Subject: Palletizing robot for our rental fleet

Hello,

We rent bagging lines to fertilizer blenders for the season. Stacking the bags is still done by hand, and crews are hard to find. We'd like a palletizing robot arm, complete with its bag gripper, and would take about 300 a year. It should be a mid-priced machine. Ours change sites several times a year and aren't treated gently.

Bags weigh 50 kg and measure about 750 x 450 mm, 100 to 190 mm thick. The tool flange must be rated for 120 kg, gripper included, and follow ISO 9409-1-125-6-M10, because some customers bring their own tools. We need 400 bags an hour over two shifts.

Bags arrive on our roller conveyor. Its rollers are 60 mm in diameter, at 96 mm centres, and 750 mm long, with nothing standing above their tops. A pallet stands on the floor to each side, a quarter turn away. The furthest bag lies 2.8 m from the robot's turning axis, and a full stack is 1.8 m high.

The sheds are damp and full of fertilizer dust, which cakes and corrodes. There is 400 V three-phase power and air at 0.5 MPa. Our control cabinet, with the motor drives and the safety circuit, stands alongside and isn't part of this job. If power or air fails, the bag must stay held and the arm must stay up.

A 2-tonne forklift has to lift the whole robot. When we swap one robot for another on site, the taught positions should still hold.

The maker is a machine builder who works with a local foundry. He has no gear grinder and no ageing oven.

Regards,
Fleet engineering

**Design reasoning**

## What the bags and the stack ask for

With 100 mm bags, the last layer goes on a surface 1.70 m high. The gripper swings 487 mm below the flange and the flange hangs 262 mm below the wrist pivot, so the wrist must reach 2.45 m high. The tool axis is 210 mm ahead of the wrist and the shoulder 260 mm ahead of the turning axis. That leaves 2,330 mm, measured level, for the two arms to span.

The worst cases are:
- holding 120 kg at full stretch
- swinging it 90° every few seconds
- losing power or air with a bag in the air

## Arm lengths and the pedestal

| Option | Shoulder to wrist needed | Result |
|---|---|---|
| Robot on the floor, shoulder at 742 mm | √(2330² + 1708²) = 2,890 mm | longer arms, more torque everywhere |
| 700 mm pedestal, shoulder at 1,442 mm | √(2330² + 1008²) = 2,540 mm | chosen |

Arms of 1,300 and 1,400 mm, opened to 155° at most, span 2,636 mm. The pedestal is welded from angle iron under a 25 mm plate.

## Keeping the bag level, and the motors low

| Question | Alternative | Why it loses |
|---|---|---|
| Levelling the tool | a fifth motor at the wrist | more weight at the far end, for a tilt that nobody needs |
| Driving the upper arm | motor and reducer at the elbow | 84 kg × 9.81 × 1.3 m = 1,070 N m more on axis 2 |

Two rods and a triangle at the elbow therefore keep the flange level. The links stand so that the rods' levers never fall below 92 mm in front and 103 mm behind over the whole travel.

Axis 3's motor sits at the shoulder, opposite axis 2's. It turns a 400 mm crank, and a 1,300 mm drive rod pushes the upper arm's tail. The rod's lever is 400 × cos(difference of the two arm angles), so the controller keeps that difference within 65°, where 169 mm is left. Peak torque then puts 11,800 / 0.169 = 70 kN in the rod:

- **Drive rod:** it is bowed, up to 77 mm off the line of its eyes, so it also bends. The weakest section is where the flutes begin, 245 mm from an eye. It is 75 x 50 mm and 72 mm off the line, and sees 70 kN × 72 mm / 40,900 mm³ = 123 MPa, plus 31 MPa direct.
- **Crank pin:** 70 kN × 22 mm on the 40 mm seat gives 245 MPa, against a yield of 550 MPa for tempered 42CrMo4. Fatigue at the seat's sharp corner isn't worked out yet.

## Torque, axis by axis

| Axis | Motor × ratio | Rated / peak, N m | Speed |
|---|---|---|---|
| 1 | 35 N m × 124.6 = 4,360; the reducer limits it | 3,100 / 7,800 | 145°/s |
| 2, 3 | 35 × 159 × 0.85 | 4,700 / 11,800 | 110, 120°/s |
| 4 | 7 × 57 × 0.85 | 340 / 1,000 | 400°/s |

**Axis 2.** The payload alone asks 120 × 9.81 × 1.3 = 1,530 N m. With the links, I estimate 4,900 N m at full stretch. That is slightly over the continuous rating and far under the peak. A balancer would cure it, but is one more wearing part in the dust. So the miss stays open until a balancer or a stronger drive goes in, or the buyer agrees that the controller sets axis 2's brake, which bears 11,400 N m, when the arm stands still at full stretch for more than 5 s. The mean torque over a cycle must be calculated too.

**Axis 1.** Inertia at full reach is about 2,650 kg m² (estimate). At 4,500 N m a quarter turn takes 2√(1.57 × 2650 / 4500) = 1.9 s. Two of these in a 9 s cycle average 4,500 × √(3.8/9) = 2,900 N m. That is 6% under the rating, but on an estimated inertia, so it isn't shown: the inertia and the reducer's life need working out.

**Joints to the reducers.** Eighteen M16 screws of class 12.9 clamp the lower arm to its shoulder reducer, and eighteen more clamp the crank to the other. By friction each set carries 18 × 130 kN × 0.15 × 0.09 m = 32 kN m.

## Cables through a turning base

A motor on axis 1's centre line would block the cables. It stands 225 mm to one side and drives a hollow reducer through a 40/140-tooth pair, around a fixed tube of 70 mm bore. The cables hang loose for 660 mm and twist 250° per metre at ±165°. The teeth run at 15.8 m/s, so their flanks are ground, and this goes to an outside shop.

At the tool, a rotary union with slip rings passes air and signals, so axis 4 bends no cable.

## Picking a bag from between rollers

Suction cups leak on dusty woven bags, and side clamps squeeze a soft bag out of shape. Forks can come up through the conveyor. Eighteen-millimetre tines at 96 mm pitch pass the 36 mm gaps with 9 mm to spare on each side. Two combs of eight swing in from the sides, 510 mm apart inside. A press plate steadies bags from 88 to 213 mm thick.

With half a bag at the tine tips, a fork is forced open by 250 N × 0.131 m = 33 N m. The cylinder's end lock alone holds 2,140 N × 0.068 m = 146 N m without air, with the bag at rest. The press plate's push and weight, about 230 N, add 230 / 2 × 0.131 = 15 N m to the 33. The thrust of a braked swing has still to be added.

## Materials and processes at 300 a year

This volume pays for sand-casting patterns and drilling jigs, but not for dies. Castings need draft, cored bores and 3 mm of stock on machined faces.

| Pieces | Material | Process |
|---|---|---|
| Base, motor adapters | grey iron | sand-cast, milled |
| Turret, lower arm, crank, rods, triangle | ductile iron | sand-cast, milled or bored |
| Upper arm, wrist | A356, aged by the foundry | sand-cast, milled |
| Pivot shafts and pins | 42CrMo4 | turned, tempered, ground |
| Axis 1 gears | 42CrMo4 | hobbed, induction-hardened, flanks ground outside |
| Pedestal | S235 | sawn and laser-cut, welded, seats milled after |
| Gripper frame | 6061-T6 | sawn or laser-cut, drilled |
| Fork shafts, tines, rails, press plate | 304 | turned, bent, sawn, laser-cut |

The upper arm is aluminium because iron is about 2.6 times as heavy, and all of that weight would hang on axis 2. The lower arm is a ductile-iron box with 11 mm walls, 216 x 151 mm at 720 mm from the shoulder. There even the full peak torque would give only 11,800 N m / 447,000 mm³ = 26 MPa. The rear wall at the hub sees more, about 82 MPa by estimate, still to be tested.

Motors, cycloidal reducers, bearings, seals, cylinders, valves and connectors are bought.

## Dust, assembly and service

All nine arm pivots have paired tapered roller bearings behind lip seals and pressed caps. Shims set their preload.

Left open, the gripper's four fork bushes would take in dust along the shaft and through the 0.5 mm gap at each lever. On the inner side a 30 x 42 x 7 mm lip seal therefore sits in each shaft block, and on the outer side an O-ring lies round the bush's flange. Its 3 mm cord is squeezed to 2.5 mm between block and lever. That is 0.5 mm of squeeze. The cylinder can tilt a little on its pins, so it is the bush flanges that stop a fork's endwise drift, also at 0.5 mm. At worst the ring on the far side then only just touches its lever, and the dust test must show whether that is enough. These rings rub on the levers, so they are greased and renewed between seasons.

1. The base reducer goes up into the turret, and the turret onto the base.
2. The base is lowered onto the pedestal, over one round and one diamond pin.
3. Shoulder reducers, lower arm and crank follow, then the upper arm, the wrist and the levelling rods.
4. The gripper is built on a bench and hung by four screws from above.
5. The harness is laid, then the connector plate, board lid and base hatch are closed.

Gauge-pin holes give every axis its zero again after a motor change. The encoder board comes out on its own lid at the back of the base.

## Check against the brief

| Target | Verdict |
|---|---|
| 120 kg at the flange | missed by about 4% for continuous holding at full stretch by axis 2's motor; met for short holds, within peak torque, and for longer ones on its brake (11,400 N m against 4,900), if the buyer agrees |
| 50 kg bags, 750 x 450 x 100–190 mm | met: 56 kg left beside a 64 kg gripper; 510 mm wide, 88–213 mm thick |
| 2.8 m reach | met: 3.1 m |
| 1.8 m stack, floor pallets | met at 2.8 m: 2,540 of 2,636 mm |
| Pallets to both sides | met: ±165° |
| 400 bags an hour, two shifts | to be tested, after a sum of the whole cycle's time |
| Roller conveyor | met: 9 mm beside each tine |
| ISO 9409-1-125-6-M10 | met: six M10 on a 125 mm circle, 80 mm H7 pilot, 10 mm pin |
| 400 V, 0.5 MPa | met: 400 V motors; fork cylinders give 1,560 N at 0.5 MPa and need 48 / 0.068 = 710 N with the bag at rest |
| Bag and arm held on failure | arm: met, shoulder brakes hold 72 × 159 = 11,400 N m against 4,900; bag: met at rest, 146 N m against 48, but not shown in a braked swing |
| Damp and dust | to be tested; arm pivots and fork bushes are sealed on both sides; the zinc-plated and blackened parts need a coating that resists fertilizer |
| Rough site moves | not shown: shocks on the folded arm must be worked out, and a transport lock drawn for the lower arm's tapped hole |
| 2-tonne forklift | mass met by estimate: 1,255 kg, perhaps 1.4 t; to be weighed. Lifting it under the pedestal's top rails with the arm folded is to be tested, once the centre of gravity is known |
| Taught positions after a swap | to be tested, when the arms' tolerances are set and added up |
| Maker's limits | met: flank grinding and ageing are done outside |
| Mid price | not costed |

Axis 1's stop pin absorbs about 4.6 kJ by bending (estimate), while a full-speed swing carries about 8.5 kJ. The controller's limit has to brake first. If that fails, the arm can break through and hit someone, so the stop misses its need. Before release it must be made to withstand the full swing, and be proved in a crash test. A thicker pin alone won't do: at 30 × ∛(8.5 / 4.6) = 37 mm it would absorb enough, but also push about 1.9 times as hard on all that holds it. The turret's nose, the stop block, its two screws and its slot in the base have still to be worked out for that blow, and so has the motor's push while the pin bends. The model doesn't have this stronger stop yet.

Weak spots that are still open:
- The rotary union is only 30 mm high and will be a special, which a supplier must agree to make.
- The turret's far cheek and the upper arm's side wall may hide casting voids. The first castings are X-rayed before they are milled, and the feeders changed if voids show.
- The reducers' hole patterns in the model are unconfirmed. The supplier must confirm circles, threads and pin places before castings are drilled.

design.py (build123d, millimetres) builds the pieces and their assembly, and ends with product, the parts list, where each made piece names the folder of its shop programs. Its other words: bodies: what moves as one, the first standing still; joins: how the copies of a body hold; joints: a tree, each at 0 in the pose drawn; loops: pins that close a linkage; couples: gears, screws, belts and cables; order: each copy with the way it comes from, and how far; show: about six seconds of the product at work; stands: false if it is held, hung or bolted down; mounted: what a wall, door or bench holds; carries: the load of its use; yearly: how many are made in a year; spec: the ratings, loads, sizes and flows of such a product; drives: what moves each axis; tools: tool points with their payload; unit: two parts of one bought reducer or screw; harnesses: wires and cables with their ends, holds and runs, cut to length; tolerances: datums, sizes and fits that matter, by piece. Part 1 of 5:

FILE: design.py
"""Four-axis bag palletizing robot, 120 kg, on its pedestal, with a fork gripper."""
from collections import namedtuple
from functools import cache
from math import acos, asin, cos, degrees, pi, radians, sin, tan

from build123d import *


# ---------------------------------------------------------------- axes and links
# A link lies along its own X, with its pivots along Z; Z points to the side of the levelling rods (-y).
PEDESTAL_H = 700
SHOULDER_H, SHOULDER_OUT = 742.5, 260
LOWER_L, UPPER_L, CRANK_L = 1300, 1400, 400
REAR_LINK, REAR_ANGLE = 300, 30
FRONT_LINK, FRONT_ANGLE = 270, 140
FLANGE_OUT, FLANGE_DROP = 210, 262
LEAN, DIP = 38, 59
RANGE_1, RANGE_2, RANGE_3, RANGE_4 = (-165, 165), (-40, 85), (-20, 120), (-300, 300)
OVERRUN = 2  # degrees from the end of a range to its buffer

# ---------------------------------------------------------------- workshop sizes
DRAFT, STOCK, LEAD, PRESS, SLIP, EASY = 1.5, 3, 0.8, 0.05, 0.03, 0.15
EDGE, EDGE_TIP = 0.5, 0.3  # cut edges that a hand meets are broken so far, on cast outlines by LEAD; the cutter's tip runs so far past them
CUP_FIT, BALL_FIT, SLIDING = 0.04, 0.01, 0.02  # interference of bearing cups and of thin ball bearings; play of ground sliding seats
RING_CORD, RING_GROOVE, GROOVE_W = 2.5, 2, 3.5  # O-rings are squeezed by a fifth
MOTOR_RING, BASE_RING, SHOULDER_RING, FLANGE_RING = 120, 150, 222, 40  # their bores
PITCH = {3: 0.5, 4: 0.7, 5: 0.8, 6: 1, 8: 1.25, 10: 1.5, 12: 1.75, 14: 1, 16: 2, 17: 1, 20: 2.5, 23: 1, 32: 1.5, 35: 1.5, 55: 2}
GREASE_PLUG, OIL_PLUG, PLUG_PITCH = (12, 10), (24, 12), 1.5  # taper plugs DIN 906: thread, length
CLEAR = {3: 3.4, 4: 4.5, 5: 5.5, 6: 6.6, 8: 9, 10: 11, 12: 13.5, 16: 17.5, 20: 22}
HEAD = {3: (5.5, 2.5), 4: (7, 3), 5: (8.5, 4), 6: (10, 5), 8: (13, 6), 10: (16, 8), 12: (18, 10), 16: (24, 14), 20: (30, 17)}  # ISO 4762: head, key

# ---------------------------------------------------------------- pedestal
PEDESTAL_W, TOP_T, TOP_LIP, LEG_ANGLE, RAIL_ANGLE = 800, 25, 4, (120, 120, 12), (80, 80, 8)  # angle irons: legs, thickness
FOOT_W, FOOT_T, FOOT_AT, ANCHOR_SPACING, ANCHOR_D = 220, 20, 345, 160, 22
LEG_AT = PEDESTAL_W / 2 - TOP_LIP
SEAT_D, SEAT_DEPTH, SEAT_AT = 200, 2, 278  # seats for the robot's feet, milled level after welding
LOCATOR_D, LOCATOR_SHANK, LOCATORS = 20, 12, [(300, 300), (-300, -300)]  # locating pins DIN 6321
TOP_UNDER = PEDESTAL_H + SEAT_DEPTH - TOP_T
LEG_L, RAIL_L = TOP_UNDER - FOOT_T, 2 * (LEG_AT - LEG_ANGLE[0])

# ---------------------------------------------------------------- base and turret, heights from the robot's feet
BASE_HALF, BASE_CORNER, PAD_FROM, PAD_H, SOLE_TOP, STUD_L = 345, 40, 212, 20, 50, 130
SKIRT_R, SKIRT_TOP, BASE_WALL, BASE_ROOF, RIB_H, RIBS = 335, 185, 20, 163, 12, 24
BAY_X, BAY_Y, BOX_END = 190, 172, 360  # the bays of the foot screws, and the connector box
BAY_R, PIN_BAY_R = 45, 14  # the far front bay's corner is tight, so that the stop pin drops out into it
NECK_D, NECK_TOP, NECK_ROOF = 380, 255, 220
WINDOW_W, WINDOW_H, WINDOW_Z = 280, 92, 115
STOP_R, STOP_PIN_D, STOP_PIN_L, STOP_COLLAR, NOSE_BOTTOM = 280, 30, 120, (42, 28), 334
STOP_SHANK, STOP_PAD, STOP_KEY = (36, 75), 200, 8  # the block stands in a slot, which takes the blow
STOP_SEAT, STOP_BLOCK, STOP_STEP, ZERO_BLOCK = STOP_PAD - STOP_KEY, (110, 42, 53), (30, 12), (48, 36, 44)
ZERO_PIN_D, ZERO_R_1, ZERO_R_2 = 10, 270, 210  # with an axis at 0 a gauge pin passes through both its links, so far from the axis
MARK_AT, MARK_PLATE = (-240, 0, 204), (44, 36, 4)
DRUM_R, DRUM_BOTTOM, DECK_BOTTOM, DECK_TOP, DECK_FRONT = 232, 335, 434, 478, 348
DECK_PAD, HUB_TOP, MOTOR_SEAT, MOTOR_LOBE, GEAR_ROOF = 486, 492, 508, 98, 458
DECK_HUB_R, TURRET_LUG_R, PAD_ROOT, DRUM_ARCS = 74, 41, DECK_TOP - 6, [(7.5, 169), (191, 352.5)]  # the drum's rim lies free between the nose and the zero block's lug
CHEEK_IN, CHEEK_WEB, CHEEK_OUT, CHEEK_PARTING = 150, 212, 235, 222
CHEEK = [(-346, 414), (10, 414), (12, 680, 400), (44, 880, 120), (44, 937, 42), (-498, 941, 52), (-470, 810, 500)]
FAR_CHEEK = [(-346, 414), (10, 414), (10, 640, 200), (-92, 937, 130), (-530, 941, 52), (-506, 830, 300)]
CHEEK_POCKET = [(-318, 488, 8), (-12, 488, 10), (-10, 682, 300), (21, 880, 60), (21, 916, 20), (-468, 919, 26), (-448, 812, 200), (-410, 690), (-318, 600)]
FAR_POCKET = [(-348, 488, 8), (-12, 488, 10), (-12, 636, 180), (-108, 916, 108), (-410, 918, 12), (-410, 810), (-468, 800, 12)]
FRONT_WALL = [(-346, 436), (-320, 436), (-320, 476), (-338, 482, 10), (-361, 556, 8), (-384, 556, 8)]  # it ties the cheeks together
CHIN, CHIN_ROOT = [(-356, DECK_BOTTOM), (-334, DECK_BOTTOM), (-370, 550), (-504, 550), (-504, 524)], 180  # it carries the forward stop of axis 2, and flares into the front wall
CHIN_RIB, CHIN_RIB_T, NOSE_HALF = [(-352, 470), (-215, 470), (-356, 552), (-376, 552)], 26, 42  # two ribs tie it back to the deck, over the nose
HEEL_POST = [(-116, 470), (-128, 523, 6), (-191, 598, 4), (-212, 580, 10), (-234, 470)]
LEDGE, LEDGE_T = [(-42, 41, 20), (-60, -70), (48, -70), (41, 41, 20)], 48  # it stands out from the far cheek's corner, and stops the fall of axis 3
LEDGE_POCKET, LEDGE_FLOOR = ((467, 866), 92, 40, 70), 192  # the corner is cored out from behind: centre, length, width, slant
GUSSET, GUSSET_T = [(-76, 470), (-160, 470), (-160, 700), (-148, 690)], 22  # from the deck to the near cheek
HAUNCH_R, HAUNCHES = 26, [(-210, 470, 580), (-382, 540, 554)]  # ribs that sweep up into the near cheek: x, foot, top
CABLE_SLOT, SLOT_RUN_OUT, LIFT_EYE = (-296, 522), 22, (-452, 894)
RING_D, RING_SEAT, RING_TOP, BOSS_D, BOSS_TOP, SERVO_SEAT, SERVO_PAD, PAD_CORNER = 375, 237, 252, 276, 268, 305, 188, 16
OUTPUT_FACE, PILOT_DEPTH = 100, 5  # the shoulder reducers' faces from the middle plane
TUBE_D, TUBE_BORE, TUBE_FOOT = 80, 70, 90  # cable tube in axis 1
STANDPIPE_D, STANDPIPE_WALL, STANDPIPE_L, TRUNK_HOLDER_H = 60, 2, 115, 46  # the standpipe carries the trunk's upper grip as high as the drive rod allows
FLOOR_T, HATCH_D, HATCH_LAP = 5, 460, 20  # the base is shut from below; the hatch passes through the pedestal's top

# ---------------------------------------------------------------- bought drives, to catalogue outlines
Servo = namedtuple("Servo", "side flange pilot circle screw shaft reach key end_screw front stator brake cap cap_d grams")
BIG_SERVO = Servo(180, 20, 114.3, 200, 12, 35, 65, (10, 8, 40), 12, 90, 215, 285, 345, 120, 27000)
SMALL_SERVO = Servo(130, 14, 110, 145, 8, 22, 45, (6, 6, 28), 6, 35, 105, 150, 182, 90, 8200)
Reducer = namedtuple("Reducer", "length carrier hollow body pilot flange flange_z circle count screw crank_r sun race ratio grams")
BASE_REDUCER = Reducer(150, 330, 132, 378, 370, 440, (55, 85), 410, 16, 16, 115, 130, (316, 352), 35.61, 79000)
SHOULDER_REDUCER = Reducer(137, 245, 56, 284, 284, 325, (95, 125), 304, 16, 12, 75, 53, (228, 264), 159, 57000)
WRIST_REDUCER = Reducer(70, 130, 37, 159, 160, 190, (10, 30), 175, 16, 8, 40, 34, (122, 144), 57, 9300)
MODULE, PINION_TEETH, WHEEL_TEETH, BACKLASH, GEAR_GRADE = 2.5, 40, 140, 0.12, 5  # 15.8 m/s at most: the flanks are ground to that grade of ISO 1328, and run in oil
WHEEL_Z, WHEEL_W, WHEEL_WEB, WHEEL_BORE, PINION_Z, PINION_W, PINION_L = 425, 24.5, 13, 110, 423, 30, 77
TOP_BEARING, LOW_BEARING, END_FLOAT = (100, 125, 13), (110, 140, 16), 0.5  # 61820 and 61822 at the centre gear's two ends
BASE_MOTOR_ANGLE = -40

# ---------------------------------------------------------------- passive pivots: two tapered roller bearings, back to back
Pivot = namedtuple("Pivot", "bore outer width land seal seal_w shoulder inset nut nut_d nut_w abutment")  # abutment: the largest ring on a cone's small face that clears its cage
SMALL = Pivot(40, 68, 19, 50, 72, 8, 61, 13, 35, 52, 8, 46)  # 32008, seal 50 x 72 x 8, nut KM7
LARGE = Pivot(60, 95, 23, 75, 100, 10, 86, 15, 55, 75, 11, 67)  # 32012, seal 75 x 100 x 10, nut KM11
SHIM_T = 1  # with nominal bearings; each eye is gauged on a mandrel, and its shims are picked from 0.8 to 1.9, in steps of 0.05, for 0.01 to 0.06 of preload
EYE_HALF, EYE_GAP, EYE_R, DRIVE_EYE_R = 35, 3, 50, 66
SHANK_D, SHANK_L, LUG_T, CAP_T, CAP_SEAT = 45, 42, 46, 4, 20
PIN_WASHER, SUNK_HEAD_D = (60, 10), 22.4  # a rod pin ends short of its lug's cast back, and a washer and an ISO 10642 screw draw it home
CRANK_SHANK_D, CRANK_SHANK_L = 60, 94
LOWER_TIP, ELBOW_GAP, ELBOW_FACE, ELBOW_R = 75, 80, 135, 84  # half widths and radius at the elbow
UPPER_TIP, WRIST_GAP, WRIST_FACE = 72, 76, 130
TAIL_GAP, TAIL_FACE, TAIL_R = 39, 93, 62
SHAFT_FLANGE_D, SHAFT_FLANGE_T, ELBOW_FLANGE_D = 104, 14, 124
TRIANGLE_MID, TRIANGLE_HALF, TRIANGLE_ARM_HALF, TRIANGLE_BOSS_R = 235, LUG_T / 2, 17, 45
REAR_ROD_MID = TRIANGLE_MID + TRIANGLE_HALF + EYE_GAP + EYE_HALF
FRONT_ROD_MID = TRIANGLE_MID - TRIANGLE_HALF - EYE_GAP - EYE_HALF
TURRET_LUG, WRIST_LUG = REAR_ROD_MID - EYE_HALF - EYE_GAP, FRONT_ROD_MID - EYE_HALF - EYE_GAP

# ---------------------------------------------------------------- arms and rods: rows of x, y from, y to, z from, z to, corner radius
LOWER_ROWS = [(0, -128, 138, -44, 86, 16), (100, -126, 156, -44, 86, 16), (190, -108, 162, -44, 85, 16), (260, -89, 157, -44, 85, 16),
              (380, -74, 148, -44, 84, 16), (460, -71, 146, -45, 83, 16), (580, -70, 146, -58, 81, 16), (720, -70, 146, -72, 79, 16),
              (870, -70, 143, -72, 77, 16), (1030, -72, 131, -72, 74, 16), (1160, -76, 110, -70, 71, 16), (1300, -74, 74, -66, 66, 16)]
UPPER_ROWS = [(x, top, under, -half, half, 18) for x, top, under, half in [
    (-400, -48, 30, 84), (-340, -92, -6, 92), (-290, -122, -20, 102), (-200, -163, -26, 120), (-110, -190, 8, 127), (0, -205, 62, 127),
    (100, -208, 22, 127), (170, -206, -28, 127), (245, -202, -49, 127), (335, -195, -56, 127), (410, -188, -48, 118), (500, -179, -32, 94),
    (590, -170, -15, 74), (750, -151, 6, 72), (1050, -107, 32, 71), (1210, -84, 42, 69), (1400, -52, 52, 64)]]
REAR_ROD_ROWS = [(0, -36, 40, -22, 22, 10), (60, -14, 62, -22, 22, 10), (110, 8, 74, -21, 21, 10), (165, 27, 81, -20, 20, 10),
                 (240, 32, 82, -20, 20, 10), (640, 32, 78, -20, 20, 10)]
FRONT_ROD_ROWS = [(0, -38, 38, -22, 22, 10), (60, -30, 30, -21, 21, 10), (140, -22, 22, -19, 19, 10), (690, -22, 22, -19, 19, 10)]
DRIVE_ROD_ROWS = [(0, -46, 52, -25, 25, 8), (70, -12, 84, -25, 25, 8), (130, 18, 100, -25, 25, 8), (220, 34, 108, -25, 25, 8), (650, 32, 122, -25, 25, 8)]
DRIVE_ROD_ROWS += [(LOWER_L - x, *rest) for x, *rest in DRIVE_ROD_ROWS[-2::-1]]
LOWER_WALL, UPPER_WALL, HUB_R, HUB_FLOOR, HUB_BACK, LOWER_EYE_R = 11, 12, 150, 55, 47, 84
OVAL = ((922, 26), 192, 80, -7)  # centre, length, width, slant
SLOTS = [((657, -102), 170, 42, 9), ((1138, -33), 148, 42, 12)]
REAR_BOW, ROD_FLANGE_W, ROD_FLANGE_H, ROD_FLANGE_T = 55, 100, 52, 16
SMALL_DOWEL, ROD_DOWEL_SPAN = (8, 24), 70
FLUTE, ROD_NECK = [(230, 50, 14), (638, 48, 24), (638, 106, 24), (230, 93, 14)], [(20, -26), (165, 35, 8), (165, 96, 8), (95, 85, 100), (20, 54)]  # of the drive rod, from each end
HEEL_R, HEEL_SPAN, HEEL_FROM = 240, (-98, -74), 32  # the lower arm's rear stop
CRANK_R, CRANK_BACK, CRANK_PARTING, CRANK_FAR, CRANK_RIB_FROM, CRANK_BOSS_R = 140, -54, -80, -130, 168, 63
CRANK_ARM = [(0, -125), (CRANK_L, -56), (CRANK_L, 56), (0, 56)]
HOLDER_FACE, HOLDER_H, CONDUIT_D, TRUNK_D, BRANCH_D = 132, 30, 26, 19, 17
LOWER_HOLDER, UPPER_HOLDERS, WRIST_HOLDER = (1075, 20), [(400, -120), (1265, -12)], (-200, -95)
GLAND_AT, LIFT_LUG, LIFT_LUG_Z, LOCK_HOLE = (780, 152), (196, -112), (-30, 72), (280, -4)
Buffer = namedtuple("Buffer", "d h stud")
BUFFER, ARM_BUFFER, CHIN_BUFFER = Buffer(40, 25, 10), Buffer(80, 40, 12), Buffer(100, 50, 12)
BUFFER_PAD_R = ARM_BUFFER.d / 2 + 4
TAIL_BUFFER, ELBOW_BUFFER = (1041, -87, -76), (356, -40, 107)  # x, y and the way that the seat looks, square to the other arm
LOWER_RIBS = [(60, 240, 128, 170), (975, 990, 95, 150), (1025, 1045, -80, -38)]  # inside the walls that buffers bear on: x from, x to, y from, y to
THROAT, THROAT_R, THROAT_RIM = (-225, 282, -104, 140), 75, 22  # each swing of axis 1 twists the upper arm across its opening for the lower arm, so this has round ends and a thick rim
UPPER_CORE_ROWS = [(x, top, under - (THROAT_RIM - UPPER_WALL) * (THROAT[0] < x < ELBOW_BUFFER[0]), *rest) for x, top, under, *rest in UPPER_ROWS]
UPPER_RIBS = [(-254, -238, -90, 0), (352, 370, -135, -40)]

# ---------------------------------------------------------------- wrist, from its pivot
WRIST_IN, WRIST_OUT, WRIST_R, WRIST_FLOOR, WRIST_BOTTOM, WRIST_LUG_R = 98, 124, 60, -128, -163, 44
WRIST_CHEEK = [(-273, -166), (-72, -166), (36, -34), (0, 50), (-158, 46, 88), (-172, 174), (-242, 174), (-246, 80, 200), (-276, -14, 80)]
WRIST_FAR_CHEEK = [(-273, -166), (-72, -166), (36, -34), (0, 50), (-60, 46, 60), (-170, -52, 60), (-275, -70, 30)]
HOUSING_D, HOUSING_SPIGOT, HOUSING_TOP, HOUSING_BOTTOM, WRIST_OUTPUT = 240, 180, -121, -217, -215
FLANGE_D, FLANGE_CIRCLE, FLANGE_PILOT, FLANGE_PILOT_DEPTH = 160, 125, 80, 8  # ISO 9409-1-125-6-M10
SWIVEL_D, SWIVEL_CORE, SWIVEL_H = 210, 186, 30
SWIVEL_BOX, SWIVEL_PIN_R, LEAD_D, LEAD_HOLDER_H = (-25, 25, 98, 165, 18, 43), 110, 12, 22

# ---------------------------------------------------------------- gripper, from the middle of the tool flange's face
HAND_PLATE_W, HAND_PLATE_T = 240, 15
BEAM_W, LONG_L, LONG_Y, CROSS_H, CROSS_L, SHORT_L, CROSS_X = 50, 370, 95, 40, 770, 530, 160
LONG_BOTTOM = -HAND_PLATE_T - BEAM_W
CROSS_BOTTOM = LONG_BOTTOM - CROSS_H
END_PLATE = (90, 70, 8)
FORK_Y, FORK_Z, FORK_SHAFT_D, FORK_SHAFT_L = 205, -178, 30, 432
BLOCK_W, BLOCK_BELOW, BUSH_D = 70, 30, 38
LEVER_X, LEVER_T, LEVER_R = 200, 25, 32
FORK_SEAL, FORK_RING = (FORK_SHAFT_D, 42, 7), (45.8, 3)  # a lip seal shuts each fork bush on the inner side, and an O-ring, stretched over its flange, on the outer
FORK_GAP = LEVER_X - LEVER_T / 2 - CROSS_X - BEAM_W / 2  # from block to lever; it squeezes the O-ring
TINES, TINE_PITCH, TINE_D, TINE_OUT, TINE_TOP, TINE_BOTTOM, TINE_REACH, TINE_BEND, TINE_TIP = 8, 96, 18, 59, -116, -272, 190, 36, 2
COMB_RAIL, COMB_RAIL_Z = (700, 12, 25), (-130, -215)
LEVER_IN = TINE_OUT + TINE_D / 2 + COMB_RAIL[1]
LEVER = [(-18, -22), (LEVER_IN, -100, 20), (LEVER_IN, -230, 3), (LEVER_IN + 25, -230, 3), (LEVER_IN + 25, -68, 50), (22, 20)]
FORK_CRANK, FORK_CRANK_T, FORK_STROKE, CYLINDER_X, CYLINDER_W, PIN_D = 75, 16, 63, 76, 77, 12
FORK_SWING = degrees(asin(FORK_STROKE / 2 / FORK_CRANK))  # the crank's angle to each side of upright
CYLINDER_Z = FORK_Z + FORK_CRANK * cos(radians(FORK_SWING))
CYLINDER_L = LONG_Y + FORK_Y + FORK_STROKE / 2
PRESS_STROKE, PRESS_TOP, PRESS_BODY, PRESS_W, PRESS_Z, PRESS_PLATE = 125, -39, 170, 54, -300, (480, 250, 3)
BRIDGE_W, BRIDGE_T, BRIDGE_BEND, BRIDGE_WEB, BRIDGE_END = 56, 4, 4, 66, 116  # the press cylinder hangs between the long beams
PRESS_SPARE = 50  # stroke that is left as the plate lies on the bag: it holds bags 90 to 210 thick
PRESS_LIP, PRESS_LIP_ANGLE, PRESS_BEND, PRESS_EDGE = 22, 45, 4, 0.4
VALVE_BLOCK = (200, 50, 70)

# ---------------------------------------------------------------- connector plate, seen from outside
PANEL, PANEL_CORNER, GASKET_T = (330, 126, 4), 6, 1.5
SOCKETS_X, AIR_X, BOARD_X, BOARD, BOARD_GAP = (-112, -56), -12, 72, (110, 76, 1.6), 8
LID, LID_WINDOW = (136, 100, 4), (114, 80)  # board and cell come out on a lid of their own
Housing = namedtuple("Housing", "screws insert hood")
SIGNAL, POWER = Housing(83, 64, 62), Housing(103, 84, 76)  # heavy-duty connectors, sizes 10B and 16B
COVER_D, COVER_T, GROMMET_HOLE, HOSE_AT = 146, 3, STANDPIPE_D - 2 * STANDPIPE_WALL, (0, 19)
STANDPIPE_TOP = HUB_TOP + COVER_T + STANDPIPE_L


# ================================================================ modelling helpers
def polar(r, angle):
    return r * cos(radians(angle)), r * sin(radians(angle))


def ring_of(count, circle, first=0):
    return [polar(circle / 2, first + 360 * k / count) for k in range(count)]


def four(x, y):
    return [(x, y), (-x, y), (-x, -y), (x, -y)]


def up(z, x=0, y=0):
    return Plane((x, y, z), (1, 0, 0), (0, 0, 1))


def down(z, x=0, y=0):
    return Plane((x, y, z), (1, 0, 0), (0, 0, -1))


def flank(side, out, x=0, z=0):
    """An upright plane that looks to -y (side 1) or +y (side -1), so far out from the middle."""
    return Plane((x, -side * out, z), (side, 0, 0), (0, -side, 0))


def endwise(way, x, y=0, z=0):
    return Plane((x, y, z), (0, way, 0), (way, 0, 0))


def radial(r, angle, z):
    return Plane((*polar(r, angle), z), (*polar(1, angle + 90), 0), (*polar(1, angle), 0))


def looking(x, y, angle):
    """A plane on a link's edge, which looks that way in the link's own plane."""
    return Plane((x, y, 0), (0, 0, 1), (*polar(1, angle), 0))


def lean(height):
    return abs(height) * tan(radians(DRAFT))


def rim(corners):
    """The lines and arcs of a closed figure through corners (x, y) or (x, y, radius)."""
    points, ends = [Vector(c[:2]) for c in corners], []
    for k, (p, corner) in enumerate(zip(points, corners)):
        back, on = (points[k - 1] - p).normalized(), (points[(k + 1) % len(points)] - p).normalized()
        r, half = corner[2] if len(corner) > 2 else 0, radians(back.get_angle(on)) / 2
        ends.append([p + back * r / tan(half), p + (back + on).normalized() * (r / sin(half) - r), p + on * r / tan(half)] if r else [p])
    edges = []
    for here, there in zip(ends, ends[1:] + ends[:1]):
        edges += [Edge.make_three_point_arc(*here)] if len(here) > 1 else []
        edges.append(Edge.make_line(here[-1], there[0]))
    return edges


def outline(corners):
    face = Face(Wire(rim(corners)))
    return face if face.normal_at().Z > 0 else -face


def oblong(x0, x1, y0, y1, r=0):
    return outline([(x0, y0, r), (x1, y0, r), (x1, y1, r), (x0, y1, r)])


def oval(centre, length, width, slant):
    with BuildSketch() as flat:
        with Locations(centre):
            SlotOverall(length, width, rotation=slant)
    return flat.face()


def turned(profile, plane=Plane.XY, mode=Mode.ADD):
    """Revolves a half section of (radius, z) corners about the plane's normal."""
    section = Plane(plane.origin, plane.x_dir, -plane.y_dir) * outline(profile)
    revolve(section, Axis(plane.origin, plane.z_dir), mode=mode)


def disc(d, z0, z1, bore=0, plane=Plane.XY, mode=Mode.ADD):
    turned([(bore / 2, z0), (d / 2, z0), (d / 2, z1), (bore / 2, z1)], plane, mode)


def block(x0, x1, y0, y1, z0, z1, r=0, mode=Mode.ADD):
    extrude(up(z0) * oblong(x0, x1, y0, y1, r), z1 - z0, mode=mode)


def boss(plane, r, z0, z1, edge=3, mode=Mode.ADD):
    """A cast round, drafted both ways from the plane, which is its parting."""
    below = [(r - lean(z0), z0, edge)] if z0 else []
    turned([(0, z0), *below, (r, 0), (r - lean(z1), z1, edge), (0, z1)], plane, mode)


def slab(face, z0, z1, edge=0, plane=Plane.XY):
    """A cast plate, drafted both ways from the plane, with rounded rims."""
    with BuildPart() as part:
        for z in filter(None, (z0, z1)):
            extrude(face if z > 0 else -face, abs(z), taper=DRAFT)
        if edge:
            fillet([e for z in filter(None, (z0, z1)) for e in part.edges().filter_by_position(Axis.Z, z - 0.1, z + 0.1)], edge)
    return plane * part.part


def blend(part, r):
    """Rounds the seam that the last feature made with the rest."""
    fillet(part.edges(Select.NEW), r)


def row_at(rows, x):
    """The row at x, on curves that pass through the given rows and never overshoot them."""
    rates = [[(v - u) / (b[0] - a[0]) for u, v in zip(a, b)] for a, b in zip(rows, rows[1:])]
    slopes = [rates[0], *([2 * p * q / (p + q) if p * q > 0 else 0 for p, q in zip(a, b)] for a, b in zip(rates, rates[1:])), rates[-1]]
    k = max(i for i, row in enumerate(rows[:-1]) if row[0] <= x)
    h = rows[k + 1][0] - rows[k][0]
    t = (x - rows[k][0]) / h
    return [(1 + 2 * t) * (1 - t) ** 2 * a + t * (1 - t) ** 2 * h * p + t * t * (3 - 2 * t) * b + t * t * (t - 1) * h * q
            for a, b, p, q in zip(rows[k], rows[k + 1], slopes[k], slopes[k + 1])]


def lofted(rows, wall=0, span=None, step=45):
    """A smooth cast limb along X, drafted from z = 0; with a wall, the room inside it."""
    x0, x1 = span or (rows[0][0], rows[-1][0])
    count, sections = round((x1 - x0) / step), []
    for k in range(count + 1):
        x, y0, y1, z0, z1, r = row_at(rows, x0 + (x1 - x0) * k / count)
        y0, y1, z0, z1, r = y0 + wall, y1 - wall, z0 + wall, z1 - wall, max(r - wall, 8)
        corners = [(y1, 0), (y1 - lean(z1), z1, r), (y0 + lean(z1), z1, r), (y0, 0), (y0 + lean(z0), z0, r), (y1 - lean(z0), z0, r)]
        blends = [Edge.make_bezier(e @ 0, e @ 0 + (e % 0) * e.length * 0.35, e @ 1 - (e % 1) * e.length * 0.35, e @ 1) for e in rim(corners)]
        sections.append(Plane.YZ.offset(x) * Face(Wire(blends)))
    loft(sections)


# Machined features. Each starts on a plane whose normal points at the tool; spots are places in that plane.
Cut = namedtuple("Cut", "kind name plane d depth spots cored lead pitch edges", defaults=([(0, 0)], 0, 0, 0, ()))


def faced(name, plane, d, hole=0):
    return Cut("face", name, plane, d, STOCK, [(0, 0)], hole)


def planed(name, plane, d, path):
    return Cut("plane", name, plane, d, STOCK, path)


def bored(name, plane, d, depth, cored=0, lead=LEAD, spots=((0, 0),)):
    return Cut("bore", name, plane, d, depth, spots, cored, lead)


def spigot(name, plane, d, depth, outside):
    return Cut("spigot", name, plane, d, depth, [(0, 0)], outside, LEAD)


def drilled(name, plane, d, depth, spots=((0, 0),)):
    return Cut("drill", name, plane, d, depth, spots)


def tooling(plane, depth, spots, lead=0):
    """Through holes by which a casting is screwed to its milling fixture"""
    return Cut("drill", "tooling holes", plane, CLEAR[6], depth, spots, lead=lead)


def eased(cut, plane):
    """A countersink where a through hole comes out, on a plane that looks the other way."""
    d = pilot_hole(cut)[0]
    places = [plane.to_local_coords(cut.plane.from_local_coords((*spot, 0))) for spot in cut.spots]
    return Cut("drill", "countersinks", plane, d, STOCK, [(p.X, p.Y) for p in places], lead=(cut.d - d) / 2 + EDGE)


def reamed(name, plane, d, depth, spots=((0, 0),)):
    return Cut("ream", name, plane, d, depth, spots, 0, 0.5)


def tapped(name, plane, d, depth, spots=((0, 0),), pitch=None):
    return Cut("tap", name, plane, d, depth, spots, pitch=pitch or PITCH[d])


def grease_port(plane, depth, spots=((0, 0),), way=6.6):
    """A blind fine thread for a taper plug, and the way on to the gears."""
    return [tapped("grease plug", plane, GREASE_PLUG[0], GREASE_PLUG[1] + 2.5, spots, PLUG_PITCH), drilled("grease way", plane, way, depth, spots)]


def oil_port(plane, depth, way):
    return [tapped("oil plug", plane, OIL_PLUG[0], OIL_PLUG[1] + 1, pitch=PLUG_PITCH), drilled("oil way", plane, way, depth)]


def sunk(name, plane, d, depth, spots=((0, 0),)):
    return Cut("sink", name, plane, d, depth, spots)


def slotted(name, plane, d, depth, path):
    return Cut("slot", name, plane, d, depth, path)


def grooved(name, plane, ring):
    """The groove of an O-ring of that bore in a face."""
    return Cut("groove", name, plane, ring - 0.4 + 2 * GROOVE_W, RING_GROOVE, [(0, 0)], ring - 0.4)


def broken(name, plane, edges, size=LEAD, spots=((0, 0),)):
    """A chamfer along lines and arcs that run smoothly into each other, with the metal on their left."""
    return Cut("edge", name, plane, 0, size + EDGE_TIP, spots, lead=size, edges=edges)


def round_rim(r, start=0, end=360):
    return [Edge.make_circle(r, start_angle=start, end_angle=end)]


def hole_rim(d):
    return [Edge.make_circle(d / 2, down(0))]


def square_rim(side, r, inset=0):
    return rim([(*corner, r - inset) for corner in four(side / 2 - inset, side / 2 - inset)])


def bar_rim(length, width):
    """Side, end, side and end of a bar's face, each running out past the corners."""
    return [Edge.make_line(edge @ 0 - (edge % 0) * STOCK, edge @ 1 + (edge % 1) * STOCK) for edge in rim(four(length / 2, width / 2))]


def pilot_hole(cut):
    """Diameter and full depth of the drill that goes before a tap or reamer."""
    if cut.kind == "tap":
        return cut.d - cut.pitch, cut.depth + 3 * cut.pitch
    return cut.d - 0.3 * (cut.kind == "ream"), cut.depth


def cut_shape(cut):
    """The metal that one feature takes away, about its own origin."""
    r, depth, lead = cut.d / 2, cut.depth, cut.lead
    with BuildPart() as tool:
        if cut.kind == "face":
            disc(cut.d, 0, depth + 2)
        elif cut.kind == "groove":
            disc(cut.d, -depth, 1, cut.cored)
        elif cut.kind in ("plane", "slot"):
            a, b = map(Vector, cut.spots)
            shape = oval((a + b) / 2, (b - a).length + cut.d, cut.d, (b - a).get_signed_angle(Vector(1, 0)))
            extrude(shape if cut.kind == "plane" else up(-depth) * shape, depth + 2)
        elif cut.kind == "edge":
            start, way = cut.edges[0] @ 0, cut.edges[0] % 0
            sweep(Plane(start, way.cross(Vector(0, 0, 1)), -way) * outline([(-lead - 2, 2), (EDGE_TIP, -depth), (EDGE_TIP, 2)]), Wire(cut.edges))
            for edge, t in () if Wire(cut.edges).is_closed else ((cut.edges[0], 0), (cut.edges[-1], 1)):  # the cutter's run-out
                turned([(0, -depth), (depth + 1, 1), (0, 1)], Plane(edge @ t + (edge % t).cross(Vector(0, 0, 1)) * EDGE_TIP))
        elif cut.kind == "spigot":
            turned([(r - lead - 1, 1), (r, -lead), (r, -depth), (cut.cored / 2, -depth), (cut.cored / 2, 1)])
        else:
            mouth = [(0, 1), (r + lead, 1), (r + lead, 0), (r, -lead)] if lead else [(0, 1), (r, 1)]
            d, deep = pilot_hole(cut)
            step = [(d / 2, -depth), (d / 2, -deep)] if deep > depth else []
            point = 0 if cut.kind in ("bore", "sink") or d > 25 else d / 2 * tan(radians(20 if cut.kind == "tap" else 31))
            turned([*mouth, (r, -depth), *step, (0, -deep - point)])
    return tool.part


def machine(cuts):
    """Takes the listed features out of the part that is being built."""
    tools = []
    for cut in cuts:
        shape, spots = cut_shape(cut), [(0, 0)] if cut.kind in ("plane", "slot") else cut.spots
        tools += [cut.plane * Pos(*spot) * shape for spot in spots]
    add(tools, mode=Mode.SUBTRACT)


def seats(cuts, name, lift=0):
    """Where the screws or pins of a named feature stand, so far above its plane."""
    return [cut.plane.location * Pos(*spot, lift) for cut in cuts if cut.name == name for spot in cut.spots]


def threads(cuts):
    return [{"male": False, "d": cut.d, "pitch": cut.pitch, "from": cut.plane.from_local_coords((*spot, 0)), "to": cut.plane.from_local_coords((*spot, -cut.depth))}
            for cut in cuts if cut.kind == "tap" for spot in cut.spots]


def eye_cuts(size, half, r, x=0, y=0):
    """Both faces of a bearing eye, with a seal seat and a cup seat in each and a shoulder between the cups. The cup seats are finished in line, from one side."""
    cuts, cored = [], size.shoulder - 2 * STOCK
    for plane in (up(half, x, y), down(-half, x, y)):
        cuts += [faced("eye face", plane, 2 * r + 2, cored - 4),
                 bored("cup seat", plane, size.outer - CUP_FIT, size.inset + size.width, cored, 0),
                 bored("seal seat", plane, size.seal, size.seal_w + 2, size.outer),
                 bored("shoulder", plane, size.shoulder, half + 1, cored, 0)]
    return cuts


def round_core(d, half, x=0, y=0):
    """The core of a bore that is machined to d, with its prints."""
    boss(up(0, x, y), d / 2 - STOCK, -half - 25, half + 25)


# ================================================================ base
FOOT_SCREWS = four(240, 300) + four(300, 240)
BASE_CARRIER_SCREWS = [polar(130, post + turn) for post in (0, 120, 240) for turn in (-24, -8, 8, 24)]
PANEL_SCREWS = four(153, 40) + [(0, 56), (0, -56)]
STOP_SCREWS, MARK_SCREWS = ring_of(2, 80), [(10, -10), (10, 10)]
BASE_OUTPUT = NECK_TOP - PILOT_DEPTH
TRUNK_HOLDER_X, PLUG_Z, PLUG_ANGLE = 205, 232, -67
EARTH_AT, EARTH_WASHER_T, EARTH_LUG_T, FLOOR_SCREWS = (165, -105), 0.7, 1, four(300, 163) + four(190, 320)
STOP_PAD_END = STOP_R + 62
BASE_CUTS = [
    *[planed("feet", down(0, *spot), 140, [(-65, 0), (65, 0)]) for spot in four(280, 280)],
    sunk("carrier screw seats", down(NECK_ROOF - 2), 28, 2, BASE_CARRIER_SCREWS),
    sunk("holder seat", down(BASE_ROOF - 14, TRUNK_HOLDER_X), 50, 3), sunk("earth seat", down(BASE_ROOF - 14, *EARTH_AT), 28, 3),
    faced("neck", up(NECK_TOP), NECK_D + 4),
    bored("carrier pilot", up(NECK_TOP), BASE_REDUCER.carrier, PILOT_DEPTH, TUBE_FOOT - 2 * STOCK),
    bored("cable tube seat", up(BASE_OUTPUT), TUBE_FOOT, 34, TUBE_FOOT - 2 * STOCK),
    *[slotted("stop slot", up(STOP_PAD, STOP_R, way * (STOP_BLOCK[1] + EASY - 20) / 2), 20, STOP_KEY, [(76, 0), (-57, 0)]) for way in (0, 1, -1)],
    *[broken("stop slot", up(STOP_PAD, 0, way * (STOP_BLOCK[1] + EASY) / 2), [Edge.make_line(*[(x, 0) for x in (STOP_R - STOP_BLOCK[0] / 2, STOP_PAD_END)[::way]])], EDGE) for way in (1, -1)],
    broken("stop slot", up(STOP_SEAT, STOP_PAD_END - lean(STOP_SEAT - SKIRT_TOP + 5)), [Edge.make_line(*ring_of(2, STOP_BLOCK[1] - 7, -90))], EDGE),
    sunk("foot screw seats", up(SOLE_TOP + 2), 42, 2, FOOT_SCREWS),
    *[slotted("connector face", plane, 20, depth, [(0, -195), (0, 195)]) for plane, depth in ((up(SKIRT_TOP, BOX_END + 10), 90), (down(PAD_H, BOX_END + 10), 78))]]
BASE_TOOLING = [tooling(up(SOLE_TOP + 2), 34, four(260, 194) + four(320, 194), EDGE)]
BASE_HOLES = [drilled("foot screws", up(SOLE_TOP), CLEAR[20], SOLE_TOP + 1, FOOT_SCREWS), drilled("carrier screws", up(BASE_OUTPUT), CLEAR[16], 33, BASE_CARRIER_SCREWS),
              tapped("holder", down(BASE_ROOF - 11, TRUNK_HOLDER_X), 8, 16), tapped("stop block", up(STOP_SEAT, STOP_R), 16, 34, STOP_SCREWS),
              tapped("mark plate", Plane(MARK_AT), 4, 9, MARK_SCREWS),
              *[reamed("locating pins", down(0, *spot), LOCATOR_D, 24) for spot in LOCATORS],
              tapped("earth", down(BASE_ROOF - 11, *EARTH_AT), 6, 14), tapped("floor", down(PAD_H), 6, 14, FLOOR_SCREWS),
              tapped("panel", endwise(1, BOX_END, 0, WINDOW_Z), 5, 10, PANEL_SCREWS),
              *oil_port(radial(NECK_D / 2 - 1, PLUG_ANGLE, PLUG_Z), 132, 10),
              drilled("oil way", up(BASE_OUTPUT, *polar(59, PLUG_ANGLE)), 8, 18)]


def base_plan(inset=0):
    """The skirt seen from above: a round with a box fore and aft, and four bays for the foot screws."""
    with BuildSketch() as plan:
        Circle(SKIRT_R - inset)
        add(oblong(-SKIRT_R - 2 + inset, BOX_END + 6 - inset, -BAY_Y + inset, BAY_Y - inset))
        for bay, r in zip(four(BAY_X - inset + 150, BAY_Y - inset + 150), (BAY_R, PIN_BAY_R, BAY_R, BAY_R)):
            with Locations(bay):
                RectangleRounded(300, 300, r + inset, mode=Mode.SUBTRACT)
        fillet([v for v in plan.vertices() if abs(v.X) > 310 or (abs(v.Y) > 250 and abs(v.X) > 1)], 12)
    return plan.face()


@cache
def base_body():
    half, cut = BASE_HALF, BASE_HALF - BASE_CORNER
    sole = outline([(cut, -half, 10), (half, -cut, 10), (half, -BAY_Y - 8, 6), (BOX_END + 6, -BAY_Y - 8, 6), (BOX_END + 6, BAY_Y + 8, 6), (half, BAY_Y + 8, 6),
                    (half, cut, 10), (cut, half, 10), (-cut, half, 10), (-half, cut, 10), (-half, -cut, 10), (-cut, -half, 10)])
    pad = outline([(PAD_FROM, PAD_FROM, 20), (half, PAD_FROM, 6), (half, cut, 10), (cut, half, 10), (PAD_FROM, half, 6)])
    with BuildPart() as part:
        add(slab(base_plan(), 0, SKIRT_TOP - PAD_H, 7, up(PAD_H)))
        nose = outline([(-400, 60), (-350, 60), (-330, 165, 60), (-240, 196), (-400, 196)])
        extrude(Plane.XZ * nose, BAY_Y + 5, both=True, mode=Mode.SUBTRACT)
        add(slab(sole, 0, SOLE_TOP + 2 - PAD_H, 4, up(PAD_H)))
        with PolarLocations(0, 4):
            add(slab(pad, -PAD_H - STOCK, 0, 0, up(PAD_H)))
        turned([(0, SKIRT_TOP - 5), (NECK_D / 2 + 34, SKIRT_TOP - 5), (NECK_D / 2 + 30, SKIRT_TOP + RIB_H + 2, 3), (NECK_D / 2, SKIRT_TOP + RIB_H + 2, 6),
                (NECK_D / 2 - 1.5, NECK_TOP + STOCK), (0, NECK_TOP + STOCK)])
        rib = slab(outline([(205, -17, 5), (SKIRT_R - 8, -29, 5), (SKIRT_R - 8, 29, 5), (205, 17, 5)]), 0, RIB_H + 8, 3, up(SKIRT_TOP - 8))
        add([Rot(0, 0, side + 360 / RIBS * k) * rib for side in (90, 270) for k in (-1.5, -0.5, 0.5, 1.5)])
        add(slab(oblong(214, STOP_PAD_END, -44, 44, 8), 0, STOP_PAD - SKIRT_TOP + 5, 0, up(SKIRT_TOP - 5)))
        add(slab(oblong(-322, -210, -40, 40, 8), 0, MARK_AT[2] - 152, 4, up(152)))  # pad of the mark plate
    return part.part


@cache
def base_core():
    with BuildPart() as part:
        add(slab(base_plan(BASE_WALL), -50, BASE_ROOF - PAD_H, 7, up(PAD_H)))
        extrude(Plane.XZ * outline([(-400, 50), (-326, 50), (-310, 146, 40), (-230, 174), (-400, 174)]), BAY_Y, both=True, mode=Mode.SUBTRACT)
        turned([(0, 100), (175, 100), (175, BASE_ROOF - 1), (156, BASE_ROOF + 1, 8), (153, NECK_ROOF - 2, 6), (TUBE_FOOT / 2 - STOCK, NECK_ROOF - 2),
                (TUBE_FOOT / 2 - STOCK - 2, NECK_TOP + 35), (0, NECK_TOP + 35)])
        extrude(endwise(1, SKIRT_R - 30, 0, WINDOW_Z) * oblong(-WINDOW_W / 2, WINDOW_W / 2, -WINDOW_H / 2, WINDOW_H / 2, 6), 80)
        boss(down(BASE_ROOF + 2, TRUNK_HOLDER_X), 22, 0, 16, 2, Mode.SUBTRACT)
        boss(down(BASE_ROOF + 2, *EARTH_AT), 12, 0, 16, 2, Mode.SUBTRACT)
    return part.part


def make_base():
    with BuildPart() as part:
        add(base_body())
        add(base_core(), mode=Mode.SUBTRACT)
        machine(BASE_TOOLING + BASE_CUTS + BASE_HOLES)
    return part.part


# ================================================================ turret
BASE_MOTOR = polar(MODULE * (PINION_TEETH + WHEEL_TEETH) / 2, BASE_MOTOR_ANGLE)
REAR_PIVOT = (-SHOULDER_OUT + polar(REAR_LINK, REAR_ANGLE)[0], SHOULDER_H + polar(REAR_LINK, REAR_ANGLE)[1])
SERVO_SCREWS = ring_of(4, BIG_SERVO.circle, 45)
CASE_SCREWS = ring_of(SHOULDER_REDUCER.count, SHOULDER_REDUCER.circle, 180 / SHOULDER_REDUCER.count)
KEEPER_SCREWS = ring_of(4, SHOULDER_REDUCER.circle, 45)  # they hold a reducer while its adapter is off
CASE_SEAT, CASE_BACK = (OUTPUT_FACE + z for z in SHOULDER_REDUCER.flange_z)
COVER_SCREWS, ZERO_SCREWS, ZERO_DOWELS = ring_of(4, 126, 45), ring_of(2, 28), ring_of(2, 20, 90)
DECK_HOLDERS, CRANK_BUFFER = [(CABLE_SLOT[0], -100), (CABLE_SLOT[0], 100), (-150, 2)], (108, 85)
ROOF_BOSS_R, ROOF_BOSS_H = 18, 4  # under the crank's buffer, it keeps the stud's hole out of the oil room
CHEEK_HOLDER = flank(1, 4 - CHEEK_IN, -SHOULDER_OUT, SHOULDER_H).location * Rot(0, 0, 240) * Pos(169, 0) * Rot(0, 0, -90)
ZERO_AT = (DRUM_R + 6, 0, 356)
SHOULDER_AT = (-SHOULDER_OUT, SHOULDER_H)


def buffer_seat(turn, spot, facing, out, size=ARM_BUFFER):
    """The seat of the buffer that a spot of a link meets when the link is so turned about the shoulder; facing: the way that the spot looks."""
    link = flank(1, out, *SHOULDER_AT).location * Rot(0, 0, turn)
    return Plane(link * Pos(*spot) * Rot(0, 0, facing) * endwise(-1, size.h).location)


CHIN_STOP = buffer_seat(90 + RANGE_2[1] + OVERRUN, (180, 162), 90, 15, CHIN_BUFFER)  # axis 2 forward
ARM_STOPS = [buffer_seat(90 + RANGE_2[0] - OVERRUN, polar(HEEL_R - 40, HEEL_SPAN[0]), HEEL_SPAN[0] - 90, 70),
             buffer_seat(RANGE_3[1] + OVERRUN, (195, CRANK_ARM[2][1]), 90, -95), up(DECK_PAD, *CRANK_BUFFER)]  # axis 2 back, axis 3 down and up
ZERO_HOLES = [flank(side, CHEEK_OUT, ZERO_R_2 - SHOULDER_OUT, SHOULDER_H) for side in (1, -1)]
TURRET_TOOLING = [tooling(up(DECK_TOP), 46, [(x, y) for x in (-304, -250) for y in (-64, 64)] + [(-250, -128), (-250, 128), (243, -42)]),
                  *[tooling(flank(side, CHEEK_OUT, *SHOULDER_AT), 92, ring_of(16, 348, 180 / 16)) for side in (1, -1)]]

TURRET_CUTS = [
    faced("drum", down(DRUM_BOTTOM), 2 * DRUM_R + 4, hole=BASE_REDUCER.pilot - 10),
    *[broken("drum", down(DRUM_BOTTOM), round_rim(DRUM_R - lean(DECK_BOTTOM - DRUM_BOTTOM), *arc)) for arc in DRUM_ARCS],
    bored("case pilot", down(DRUM_BOTTOM), BASE_REDUCER.pilot, 68, BASE_REDUCER.pilot - 2 * STOCK),
    bored("centre bearing seat", down(GEAR_ROOF), TOP_BEARING[1] + SLIP, TOP_BEARING[2], 88), bored("inner ring relief", down(GEAR_ROOF + TOP_BEARING[2]), 116, 2, 88, 0),
    faced("stop pin seat", down(NOSE_BOTTOM, -STOP_R), 48), bored("stop pin", down(NOSE_BOTTOM, -STOP_R), STOP_SHANK[0], STOP_SHANK[1] + 2),
    slotted("zero block seat", down(DRUM_BOTTOM - 2, ZERO_AT[0] + 10), 20, 46, [(0, -42), (0, 42)]),
    planed("motor pad", up(MOTOR_SEAT, *BASE_MOTOR), SERVO_PAD + 2, [(0, -90), (0, 90)]),
    broken("motor pad", up(MOTOR_SEAT, *BASE_MOTOR), square_rim(SERVO_PAD, PAD_CORNER, lean(MOTOR_SEAT - PAD_ROOT))),
    bored("motor pilot", up(MOTOR_SEAT, *BASE_MOTOR), BIG_SERVO.pilot, MOTOR_SEAT - PINION_Z + 4, BIG_SERVO.pilot - 10),
    grooved("motor seal", up(MOTOR_SEAT, *BASE_MOTOR), MOTOR_RING),
    faced("hub", up(HUB_TOP), 152, hole=82), broken("hub", up(HUB_TOP), round_rim(DECK_HUB_R - lean(HUB_TOP - DECK_TOP + 2)), EDGE),
    bored("tube seal seat", up(HUB_TOP), 100, 12, 84),
    faced("rod lug", flank(1, TURRET_LUG, *REAR_PIVOT), 84), broken("rod lug", flank(1, TURRET_LUG, *REAR_PIVOT), round_rim(TURRET_LUG_R - lean(TURRET_LUG - CHEEK_PARTING))),
    bored("rod pin", flank(1, TURRET_LUG, *REAR_PIVOT), SHANK_D, LUG_T + 1, SHANK_D - 2 * STOCK),
    *[cut for side in (1, -1) for cut in (
        bored("flange recess", flank(side, CHEEK_OUT, *SHOULDER_AT), SHOULDER_REDUCER.flange + 2, CHEEK_OUT - CASE_SEAT, SHOULDER_REDUCER.flange - 5),
        faced("case seat", flank(side, CASE_SEAT, *SHOULDER_AT), SHOULDER_REDUCER.body + 10, SHOULDER_REDUCER.body - 8),
        bored("case pilot", flank(side, CASE_SEAT, *SHOULDER_AT), SHOULDER_REDUCER.body, CASE_SEAT - CHEEK_IN + 6, SHOULDER_REDUCER.body - 8))]]
TURRET_HOLES = [
    tapped("base case", down(DRUM_BOTTOM), 16, 30, ring_of(BASE_REDUCER.count, BASE_REDUCER.circle, 180 / BASE_REDUCER.count)),
    tapped("base motor", up(MOTOR_SEAT, *BASE_MOTOR), 12, 23, SERVO_SCREWS), tapped("tube cover", up(HUB_TOP), 5, 12, COVER_SCREWS),
    tapped("holder", Plane(CHEEK_HOLDER), 8, 16), tapped("holder", up(DECK_PAD), 8, 16, DECK_HOLDERS), drilled("stop pin screw", up(DECK_TOP, -STOP_R), CLEAR[12], DECK_TOP - NOSE_BOTTOM - STOP_SHANK[1]),
    tapped("zero block", endwise(1, *ZERO_AT), 6, 14, ZERO_SCREWS), reamed("zero dowels", endwise(1, *ZERO_AT), 6, 9, ZERO_DOWELS), *oil_port(up(DECK_TOP, 150, 20), 24, 20),
    tapped("chin buffer", CHIN_STOP, CHIN_BUFFER.stud, 20), *[tapped("arm buffer", seat, ARM_BUFFER.stud, 18) for seat in ARM_STOPS],
    *[reamed("zero pin", plane, ZERO_PIN_D, CHEEK_OUT - CHEEK_IN + 1) for plane in ZERO_HOLES],
    *[tapped(name, flank(side, CASE_SEAT, *SHOULDER_AT), d, depth, spots) for side in (1, -1) for name, d, depth, spots in (("shoulder case", 12, 28, CASE_SCREWS), ("keepers", 8, 18, KEEPER_SCREWS))]]


def cheek(side, corners, pocket):
    """One of the turret's two upright walls: a web with a rim and a ring round the reducer."""
    plane = flank(1, side * CHEEK_PARTING)
    depth = lambda a, b: sorted((side * (a - CHEEK_PARTING), side * (b - CHEEK_PARTING)))
    with BuildPart() as part:
        add(slab(outline(corners), *depth(CHEEK_IN, CHEEK_OUT), 7, plane))
        add(slab(outline(pocket), *sorted((0, side * (CHEEK_WEB - CHEEK_IN + 2))), 5, flank(1, side * (CHEEK_IN - 2))), mode=Mode.SUBTRACT)
        boss(flank(-side, -CHEEK_WEB - 2, -SHOULDER_OUT, SHOULDER_H), 183, 0, CHEEK_WEB - CHEEK_IN + 6, 3)
        split(bisect_by=up(DECK_BOTTOM))
    return part.part


def chin():
    """Round under its buffer, and wider and deeper toward the front wall."""
    r = CHIN_BUFFER.d / 2 + 2
    with BuildPart() as part:
        with BuildSketch(CHIN_STOP):
            Circle(r)
            add(outline([polar(r, 72), (-125, CHIN_ROOT / 2), (-125, -CHIN_ROOT / 2), polar(r, -72)]))
        extrude(amount=-130)
        extrude(Plane.XZ * outline(CHIN), CHEEK_IN, both=True, mode=Mode.INTERSECT)
    return part.part


@cache
def turret_body():
    with BuildSketch() as deck:
        Circle(DRUM_R + 6)
        with Locations(BASE_MOTOR):
            Circle(MOTOR_LOBE)
        spread = degrees(acos((DRUM_R + 6 - MOTOR_LOBE) / Vector(BASE_MOTOR).length))
        flanks = [[polar(DRUM_R + 6, BASE_MOTOR_ANGLE + way * spread), (Vector(BASE_MOTOR) + polar(MOTOR_LOBE, BASE_MOTOR_ANGLE + way * spread))][::-way] for way in (-1, 1)]
        add(outline([tuple(corner)[:2] for side in flanks for corner in side]))
        add(oblong(-DECK_FRONT, 0, -CHEEK_WEB - 4, CHEEK_WEB + 4, 12))
    with BuildPart() as part:
        add(slab(deck.face(), 0, DECK_TOP - DECK_BOTTOM, 5, up(DECK_BOTTOM)))
        boss(down(DECK_BOTTOM), DRUM_R, 0, DECK_BOTTOM - DRUM_BOTTOM + STOCK, 2)
        loft([up(NOSE_BOTTOM - 2) * oblong(-318, -195, 3 - NOSE_HALF, NOSE_HALF - 3, 14), up(DECK_BOTTOM) * oblong(CHIN[0][0], -195, -NOSE_HALF, NOSE_HALF, 14)])
        add(slab(oblong(200, ZERO_AT[0] + 6, -28, 28, 6), DRUM_BOTTOM - 2 - DECK_BOTTOM, 0, 0, up(DECK_BOTTOM)))
        boss(down(DECK_BOTTOM, *BASE_MOTOR), 76, 0, 30, 14)
        blend(part, 5)
        add(slab(oblong(-SERVO_PAD / 2, SERVO_PAD / 2, -SERVO_PAD / 2, SERVO_PAD / 2, PAD_CORNER), 0, MOTOR_SEAT + STOCK - PAD_ROOT, 2, up(PAD_ROOT, *BASE_MOTOR)))
        boss(up(DECK_TOP - 2), DECK_HUB_R, 0, HUB_TOP + STOCK - DECK_TOP + 2, 2)
        blend(part, 6)
        for spot, r in [*((spot, 23) for spot in DECK_HOLDERS), (CRANK_BUFFER, BUFFER_PAD_R)]:
            boss(up(DECK_TOP - 2, *spot), r, 0, DECK_PAD - DECK_TOP + 2, 2)
        add([cheek(1, CHEEK, CHEEK_POCKET), cheek(-1, FAR_CHEEK, FAR_POCKET)])
        extrude(Plane.XZ * outline(FRONT_WALL), CHEEK_WEB, both=True)
        add(chin())
        for side in (1, -1):
            extrude(flank(1, side * (NOSE_HALF - CHIN_RIB_T / 2)) * outline(CHIN_RIB), CHIN_RIB_T / 2, both=True)
        extrude(flank(1, -ARM_STOPS[0].origin.Y) * outline(HEEL_POST), ARM_BUFFER.d / 2 + 1, both=True)
        for x, foot, top in HAUNCHES:
            crest = top + HAUNCH_R + 1
            rib = [(-OUTPUT_FACE, foot), (-CHEEK_WEB - 2, foot), (-CHEEK_WEB - 2, crest), (-CHEEK_IN - 1, crest), (-CHEEK_IN - 1, top, HAUNCH_R), (-OUTPUT_FACE, top)]
            extrude(endwise(1, x) * outline(rib), GUSSET_T)
        extrude(endwise(1, -GUSSET_T + 6) * outline(GUSSET), GUSSET_T)
        extrude(ARM_STOPS[1] * outline(LEDGE), -LEDGE_T)
        add(slab(oval(*LEDGE_POCKET), LEDGE_FLOOR - CHEEK_OUT - 2, 0, 8, flank(-1, CHEEK_OUT + 2)), mode=Mode.SUBTRACT)
        for plane in ZERO_HOLES:
            disc(30, CHEEK_IN - CHEEK_OUT, -10, plane=plane)
        boss(flank(1, CHEEK_PARTING, *REAR_PIVOT), TURRET_LUG_R, 0, TURRET_LUG + STOCK - CHEEK_PARTING, 2)
        disc(SHANK_D - 2 * STOCK, 0, 70, plane=flank(1, CHEEK_WEB - 5, *REAR_PIVOT), mode=Mode.SUBTRACT)
        disc(PIN_WASHER[0] + 6, CHEEK_IN - 10, CHEEK_WEB, plane=flank(1, 0, *REAR_PIVOT), mode=Mode.SUBTRACT)
        disc(32, 0, 110, plane=flank(1, CHEEK_IN - 10, *LIFT_EYE), mode=Mode.SUBTRACT)
        for side in (1, -1):
            disc(SHOULDER_REDUCER.body - 8, 0, 110, plane=flank(side, CHEEK_IN - 10, -SHOULDER_OUT, SHOULDER_H), mode=Mode.SUBTRACT)
            disc(SHOULDER_REDUCER.flange - 5, STOCK, 50, plane=flank(side, CASE_SEAT, *SHOULDER_AT), mode=Mode.SUBTRACT)
            extrude(flank(side, CHEEK_IN - 10, *CABLE_SLOT) * oval((0, 0), 70, 40, 90), 110, mode=Mode.SUBTRACT)
            extrude(flank(side, CHEEK_PARTING + 3, *CABLE_SLOT) * oval((0, -SLOT_RUN_OUT), 70, 40, 90), 20, mode=Mode.SUBTRACT)
    return part.part


@cache
def turret_core():
    r = BASE_REDUCER.pilot / 2 - STOCK
    with BuildPart() as part:
        turned([(0, 290), (r - 2, 290), (r, DRUM_BOTTOM), (r, GEAR_ROOF, 5), (44, GEAR_ROOF), (42, HUB_TOP + 30), (0, HUB_TOP + 30)])
        boss(up(PINION_Z - 6, *BASE_MOTOR), BIG_SERVO.pilot / 2 - 2.5, 0, MOTOR_SEAT - PINION_Z + 36)
        boss(down(GEAR_ROOF, *CRANK_BUFFER), ROOF_BOSS_R, 0, ROOF_BOSS_H, 2, Mode.SUBTRACT)
    return part.part


def make_turret():
    with BuildPart() as part:
        add(turret_body())
        add(turret_core(), mode=Mode.SUBTRACT)
        machine(TURRET_TOOLING + TURRET_CUTS + TURRET_HOLES)
    return part.part


# The adapter's z is the distance from the robot's middle plane.
ADAPTER_SEAT_D = 21
ADAPTER_CUTS = [
    faced("spigot face", down(CASE_BACK), 334, hole=274),
    spigot("spigot", down(CASE_BACK), SHOULDER_REDUCER.flange, RING_SEAT - CASE_BACK, RING_D + 4),
    bored("case pilot", down(CASE_BACK), SHOULDER_REDUCER.pilot, 13, 276),
    faced("motor pad", up(SERVO_SEAT), 256, hole=98),
    bored("motor pilot", up(SERVO_SEAT), BIG_SERVO.pilot, 8, 100), grooved("motor seal", up(SERVO_SEAT), MOTOR_RING),
    sunk("screw seats", up(RING_TOP + 1), ADAPTER_SEAT_D, 1, CASE_SCREWS),
    broken("ring", down(RING_SEAT), round_rim(RING_D / 2 - lean(STOCK))), broken("screw seats", up(RING_TOP + 1), hole_rim(ADAPTER_SEAT_D), EDGE, CASE_SCREWS),
    broken("motor pad", up(SERVO_SEAT), square_rim(SERVO_PAD, PAD_CORNER, lean(SERVO_SEAT - BOSS_TOP + 2)))]
ADAPTER_PLUGS = [(0, 113), (0, -113)]
ADAPTER_PORTS, ADAPTER_TOOLING = grease_port(up(BOSS_TOP), 22, ADAPTER_PLUGS)
ADAPTER_HOLES = [ADAPTER_PORTS, tapped("motor", up(SERVO_SEAT), 12, 24, SERVO_SCREWS),
                 drilled("case screws", up(RING_TOP), CLEAR[12], RING_TOP - CASE_BACK + 1, CASE_SCREWS)]


@cache
def adapter_body():
    parting = RING_SEAT - STOCK
    with BuildPart() as part:
        turned([(0, CASE_BACK - STOCK), (165, CASE_BACK - STOCK), (166, parting), (RING_D / 2, parting), (RING_D / 2 - 0.6, RING_TOP + 1, 4),
                (BOSS_D / 2, RING_TOP + 1, 3), (BOSS_D / 2 - 0.6, BOSS_TOP, 4), (0, BOSS_TOP)])
        add(slab(oblong(-SERVO_PAD / 2, SERVO_PAD / 2, -SERVO_PAD / 2, SERVO_PAD / 2, PAD_CORNER), 0, SERVO_SEAT + STOCK - BOSS_TOP + 2, 2, up(BOSS_TOP - 2)))
        fillet([e for e in part.edges().filter_by_position(Axis.Z, BOSS_TOP - 0.1, BOSS_TOP + 0.1) if e.length < SERVO_PAD], 5)
    return part.part
